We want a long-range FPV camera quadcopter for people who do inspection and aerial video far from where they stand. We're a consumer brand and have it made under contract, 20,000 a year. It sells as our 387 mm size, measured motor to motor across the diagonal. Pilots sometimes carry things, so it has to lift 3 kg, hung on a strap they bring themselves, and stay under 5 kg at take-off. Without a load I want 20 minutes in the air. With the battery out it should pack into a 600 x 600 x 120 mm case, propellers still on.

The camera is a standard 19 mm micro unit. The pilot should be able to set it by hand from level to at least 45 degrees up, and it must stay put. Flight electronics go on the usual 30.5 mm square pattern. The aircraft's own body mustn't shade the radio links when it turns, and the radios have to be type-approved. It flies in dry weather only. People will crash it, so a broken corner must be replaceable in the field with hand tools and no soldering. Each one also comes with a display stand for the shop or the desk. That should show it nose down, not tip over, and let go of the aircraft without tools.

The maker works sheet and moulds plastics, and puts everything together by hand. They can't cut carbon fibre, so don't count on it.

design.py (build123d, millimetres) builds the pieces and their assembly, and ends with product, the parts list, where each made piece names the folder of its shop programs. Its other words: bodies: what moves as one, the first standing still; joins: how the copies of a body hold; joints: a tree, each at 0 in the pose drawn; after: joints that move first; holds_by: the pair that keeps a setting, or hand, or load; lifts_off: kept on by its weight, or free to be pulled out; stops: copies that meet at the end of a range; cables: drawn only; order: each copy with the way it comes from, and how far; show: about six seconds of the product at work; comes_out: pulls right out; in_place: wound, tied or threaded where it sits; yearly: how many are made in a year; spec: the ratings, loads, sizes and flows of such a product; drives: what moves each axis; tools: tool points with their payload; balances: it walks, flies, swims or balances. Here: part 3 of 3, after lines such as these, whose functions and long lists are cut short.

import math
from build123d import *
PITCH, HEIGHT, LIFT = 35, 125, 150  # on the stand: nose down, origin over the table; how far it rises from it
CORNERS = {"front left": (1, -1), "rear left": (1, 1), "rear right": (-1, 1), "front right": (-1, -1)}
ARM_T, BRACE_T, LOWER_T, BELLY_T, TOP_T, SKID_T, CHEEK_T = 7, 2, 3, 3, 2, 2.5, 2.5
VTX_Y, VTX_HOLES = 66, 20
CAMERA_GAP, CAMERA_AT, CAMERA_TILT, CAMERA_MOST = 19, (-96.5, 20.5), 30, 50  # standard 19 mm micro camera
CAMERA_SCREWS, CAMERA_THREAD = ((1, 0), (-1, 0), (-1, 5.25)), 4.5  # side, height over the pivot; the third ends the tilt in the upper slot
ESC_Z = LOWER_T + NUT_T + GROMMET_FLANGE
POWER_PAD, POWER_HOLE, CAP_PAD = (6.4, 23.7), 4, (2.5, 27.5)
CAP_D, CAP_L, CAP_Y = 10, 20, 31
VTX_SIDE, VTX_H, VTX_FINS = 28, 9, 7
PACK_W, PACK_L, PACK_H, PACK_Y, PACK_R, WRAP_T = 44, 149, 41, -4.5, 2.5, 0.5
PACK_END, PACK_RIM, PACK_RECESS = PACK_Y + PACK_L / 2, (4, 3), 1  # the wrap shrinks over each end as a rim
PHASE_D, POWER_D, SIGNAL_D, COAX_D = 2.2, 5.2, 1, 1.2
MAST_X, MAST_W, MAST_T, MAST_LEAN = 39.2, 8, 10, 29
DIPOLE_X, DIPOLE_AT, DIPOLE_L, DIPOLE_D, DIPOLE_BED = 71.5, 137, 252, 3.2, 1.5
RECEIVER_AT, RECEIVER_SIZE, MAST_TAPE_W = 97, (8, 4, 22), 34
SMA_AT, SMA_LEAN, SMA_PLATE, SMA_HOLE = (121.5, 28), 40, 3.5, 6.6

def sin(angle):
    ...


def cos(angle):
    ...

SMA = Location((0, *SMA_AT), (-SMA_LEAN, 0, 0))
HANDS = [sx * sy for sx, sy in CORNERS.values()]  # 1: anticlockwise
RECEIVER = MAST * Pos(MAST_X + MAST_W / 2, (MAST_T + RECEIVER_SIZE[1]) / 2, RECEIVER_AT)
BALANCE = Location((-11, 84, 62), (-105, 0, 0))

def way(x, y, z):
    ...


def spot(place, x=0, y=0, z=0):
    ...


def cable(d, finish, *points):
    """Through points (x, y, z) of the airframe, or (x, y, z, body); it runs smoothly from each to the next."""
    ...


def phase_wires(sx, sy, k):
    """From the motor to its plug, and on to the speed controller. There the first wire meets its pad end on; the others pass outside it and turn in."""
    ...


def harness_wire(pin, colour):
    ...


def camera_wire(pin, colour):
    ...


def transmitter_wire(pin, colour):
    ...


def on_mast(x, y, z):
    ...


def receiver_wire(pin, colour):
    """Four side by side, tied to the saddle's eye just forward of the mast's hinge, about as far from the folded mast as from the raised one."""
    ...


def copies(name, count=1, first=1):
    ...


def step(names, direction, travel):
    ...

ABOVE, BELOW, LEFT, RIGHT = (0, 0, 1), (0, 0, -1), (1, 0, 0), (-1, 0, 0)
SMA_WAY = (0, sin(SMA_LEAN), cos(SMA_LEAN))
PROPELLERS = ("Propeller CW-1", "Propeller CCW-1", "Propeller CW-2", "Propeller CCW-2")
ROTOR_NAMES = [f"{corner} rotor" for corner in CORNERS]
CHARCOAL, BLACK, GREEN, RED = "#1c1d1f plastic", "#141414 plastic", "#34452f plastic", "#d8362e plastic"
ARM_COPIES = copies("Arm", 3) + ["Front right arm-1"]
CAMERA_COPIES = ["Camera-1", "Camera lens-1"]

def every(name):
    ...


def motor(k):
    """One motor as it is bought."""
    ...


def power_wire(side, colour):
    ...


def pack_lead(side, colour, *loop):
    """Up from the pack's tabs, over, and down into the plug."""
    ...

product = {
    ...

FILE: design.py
    # Rail     Source                                  Feeds
    # 22.2 V   battery, 270 A; XT90, 90 A lasting      speed controller and its capacitor, by two 10 AWG leads
    # 22.2 V   speed controller's 2 A fuse             flight controller, by the harness
    # phases   four channels, 28 A, cut off at 60 A    one motor each, by three 18 AWG wires and a 30 A plug on its arm; position from back-EMF comparators, braking by the bridge
    # 9 V      flight controller's converter, 1 A      video transmitter, by its four-way plug, with video and control
    # 5 V      flight controller's converter, 1 A      camera, by its three-way plug, with video; receiver, by its six-way plug, with the serial pair
    # 3.3 V    a regulator on each board, 0.5 A        processors, gyroscope, current amplifier, temperature sensor
    # Four motors at their rated torque, 70% duty, draw 79 A from the pack. Full throttle is 150 A, for seconds, until the flight controller eases it back to 79 A; four peaks together are 240 A.
    # The pack has no cut-off, which would stop the rotors in the air, and its 250 A fuse is for a short only: each channel's shunt limits a jammed motor, and the flight controller warns the pilot.
    # Stop: the pilot's arming switch or loss of signal ends the four motor signals of the harness; pulling the XT90 cuts all power.
    "cables": [
        *[wire for sx, sy in CORNERS.values() for k in range(3) for wire in phase_wires(sx, sy, k)],
        power_wire(-1, RED), power_wire(1, "black rubber"),
        pack_lead(-1, RED, (-7.5, 69, 98), (-6.5, 73, 114), (-4, 87, 120), (-1.5, 101, 111)), pack_lead(1, "black rubber", (3, 69.5, 102), (4.5, 75, 122), (8, 91, 130), (10, 104, 119)),
        cable(2.6, "black rubber", (-13, PACK_END - WRAP_T, 64), (-12.5, PACK_END + 4, 64), spot(BALANCE, z=-5), spot(BALANCE)),
        *[cable(0.8, "tin", (side * CAP_PAD[0], CAP_Y, LOWER_T + CAP_D / 2), (side * CAP_PAD[0], CAP_Y - 3, ESC_Z - 0.6), (side * CAP_PAD[0], CAP_PAD[1], ESC_Z - 0.4)) for side in (1, -1)],
        *[harness_wire(pin, f"{colour} plastic") for pin, colour in enumerate(("black", "red", "white", "white", "white", "white", "yellow", "green"))],
        *[camera_wire(pin, f"{colour} plastic") for pin, colour in enumerate(("red", "black", "yellow"))],
        *[transmitter_wire(pin, f"{colour} plastic") for pin, colour in enumerate(("red", "black", "yellow", "green"))],
        *[receiver_wire(pin, f"{colour} plastic") for pin, colour in enumerate(["black"] * 4)],
        cable(COAX_D, "black rubber", (*spot(RECEIVER, z=RECEIVER_SIZE[2] / 2), "mast"), on_mast(MAST_X + 1, 8.3, 114), on_mast(29.5, 7.5, 123), on_mast(28, 7.5, 133), on_mast(40, 8, 136), on_mast(54, 8, 137),
              on_mast(DIPOLE_X - 7, 8, DIPOLE_AT), on_mast(DIPOLE_X - 1.5, 7, DIPOLE_AT), on_mast(DIPOLE_X, 3, DIPOLE_AT)),
        cable(2, "#b9855a plastic", (0, VTX_Y + VTX_SIDE / 2, 8), (0, 90, 8), (0, 104, 11), spot(SMA, z=-14), spot(SMA, z=-SMA_PLATE - 7)),
    ],
    "order": [
        {"put": ["Stand foot-1"]}, step(["Stand cradle-1"], ABOVE, 20), step(copies("Cradle screw", 2), ABOVE, 25), {"put": copies("Cradle nut", 2), "path": [way(0, 0, -8), [0, 40, 0]]},
        {"group": "aircraft", "steps": [
            {"put": ["Lower plate-1"]}, step(copies("Press nut", 4), ABOVE, 10), step(every("Stack screw"), BELOW, 40), step(every("Stack nut"), ABOVE, 35),
            *[step([arm], BELOW, 20) for arm in ARM_COPIES], step(["Belly plate-1"], BELOW, 20), step(every("Arm bolt"), BELOW, 25), step(every("Standoff"), ABOVE, 10), step(every("Standoff bolt"), BELOW, 25),
            step(["Chin plate-1", "Tail plate-1"], BELOW, 10), step(every("Skid screw"), BELOW, 20),
            step(copies("Press nut", 8, 5), ABOVE, 10), step(every("Side brace"), BELOW, 10), step(every("Brace screw"), BELOW, 20),
            *[step(motor(k), ABOVE, 20) for k in range(4)], step(every("Motor screw"), BELOW, 20),
            step(["Video transmitter-1"], ABOVE, 45), step(every("Transmitter screw"), BELOW, 15), step(["Capacitor-1"], ABOVE, 45),
            {"group": "speed controller", "steps": [{"put": ["Speed controller-1"]}, step(["Harness plug-1"], ABOVE, 10), step(copies("Grommet", 4), ABOVE, 12)]}, step(["@speed controller"], ABOVE, 40),
            {"put": ["Cable tie-1"], "in_place": "threaded"}, step(every("Motor plug"), ABOVE, 10), {"put": every("Arm tape") + every("Plug tape"), "in_place": "wound"},
            {"group": "flight controller", "steps": [{"put": ["Flight controller-1"]}, step(["Harness plug-2", "Camera plug-1", "Radio plug-1", "Receiver plug-1", "USB socket-1"], ABOVE, 10), step(copies("Grommet", 4, 5), ABOVE, 12)]},
            step(["@flight controller"], ABOVE, 30), step(copies("Lock nut", 4), ABOVE, 15),
            {"group": "camera", "steps": [{"put": CAMERA_COPIES}, step(["Camera plate-1"], LEFT, 10), step(["Camera plate-2"], RIGHT, 10),
                                          *[step([f"{name}-{k}"], (side, 0, 0), 10) for name in ("Camera plain washer", "Camera washer", "Camera screw") for k, (side, _) in enumerate(CAMERA_SCREWS, 1)]]},
            step(["@camera"], ABOVE, 45),
            {"group": "mast", "steps": [{"put": ["Antenna mast-1"]}, step(["Dipole-1", "Dipole sleeve-1"], LEFT, 15), step(["Receiver-1"], (0, cos(MAST_LEAN), -sin(MAST_LEAN)), 10),
                                        {"put": ["Mast tape-1", "Dipole tape-1"], "in_place": "wound"}]},
            {"group": "saddle", "steps": [{"put": ["Mast saddle-1"]}, step(["@mast"], (0, -1, 0), 40), step(["Lock nut-5"], RIGHT, 10),
                                          step(["Mast washer-1"], LEFT, 10), step(["Mast spring washer-1"], LEFT, 10), step(["Mast screw-1"], LEFT, 25),
                                          {"put": ["Lead tie-1"], "in_place": "threaded"}]}, step(["@saddle"], ABOVE, 45),
            {"group": "tail", "steps": [{"put": ["Tail mount-1"]}, step(["SMA socket-1"], [-v for v in SMA_WAY], 45), step(["SMA nut-1"], SMA_WAY, 15)]}, step(["@tail"], ABOVE, 45),
            step(["Top plate-1"], ABOVE, 12), step(every("Top screw"), ABOVE, 15), step(["Slot trim-1"], ABOVE, 10), step(["Battery pad-1"], ABOVE, 10),
            step(["Antenna plug-1", "Antenna stem-1", "Antenna cap-1"], SMA_WAY, 15),
            step(["Battery wrap-1", "Battery cells-1", "Battery tab board-1"], ABOVE, 50), {"put": every("Battery strap"), "in_place": "threaded"},
            # The socket comes on the speed controller's leads, up through the slot before its trim; both plugs come on the pack
            step(["XT90 socket-1", "XT90 plug-1", "Balance plug-1"], ABOVE, 30),
            step(list(PROPELLERS), ABOVE, 25), step(copies("Propeller nut", 4), ABOVE, 15)]},
        step(["@aircraft"], ABOVE, 40),
    ],
    "show": [
        {"move": {"camera tilt": -CAMERA_TILT, "mast fold": 100}, "seconds": 0.9},
        {"move": {"camera tilt": 5, "mast fold": 0}, "seconds": 0.9},
        {"move": {name: hand * 540 for name, hand in zip(ROTOR_NAMES, HANDS)}, "seconds": 1.2},
        {"move": {"lift off": LIFT, **{name: hand * 2340 for name, hand in zip(ROTOR_NAMES, HANDS)}}, "seconds": 2, "steady": True},
        {"move": {"lift off": 0, **{name: hand * 3960 for name, hand in zip(ROTOR_NAMES, HANDS)}}, "seconds": 2, "steady": True},
    ],
    "spec": {"grams": 1670, "volts": 22.2, "run_hours": 0.33, "loads": [{"on": f"Motor base-{n}", "newtons": 30, "way": way(*ABOVE)} for n in range(1, 5)]},
}
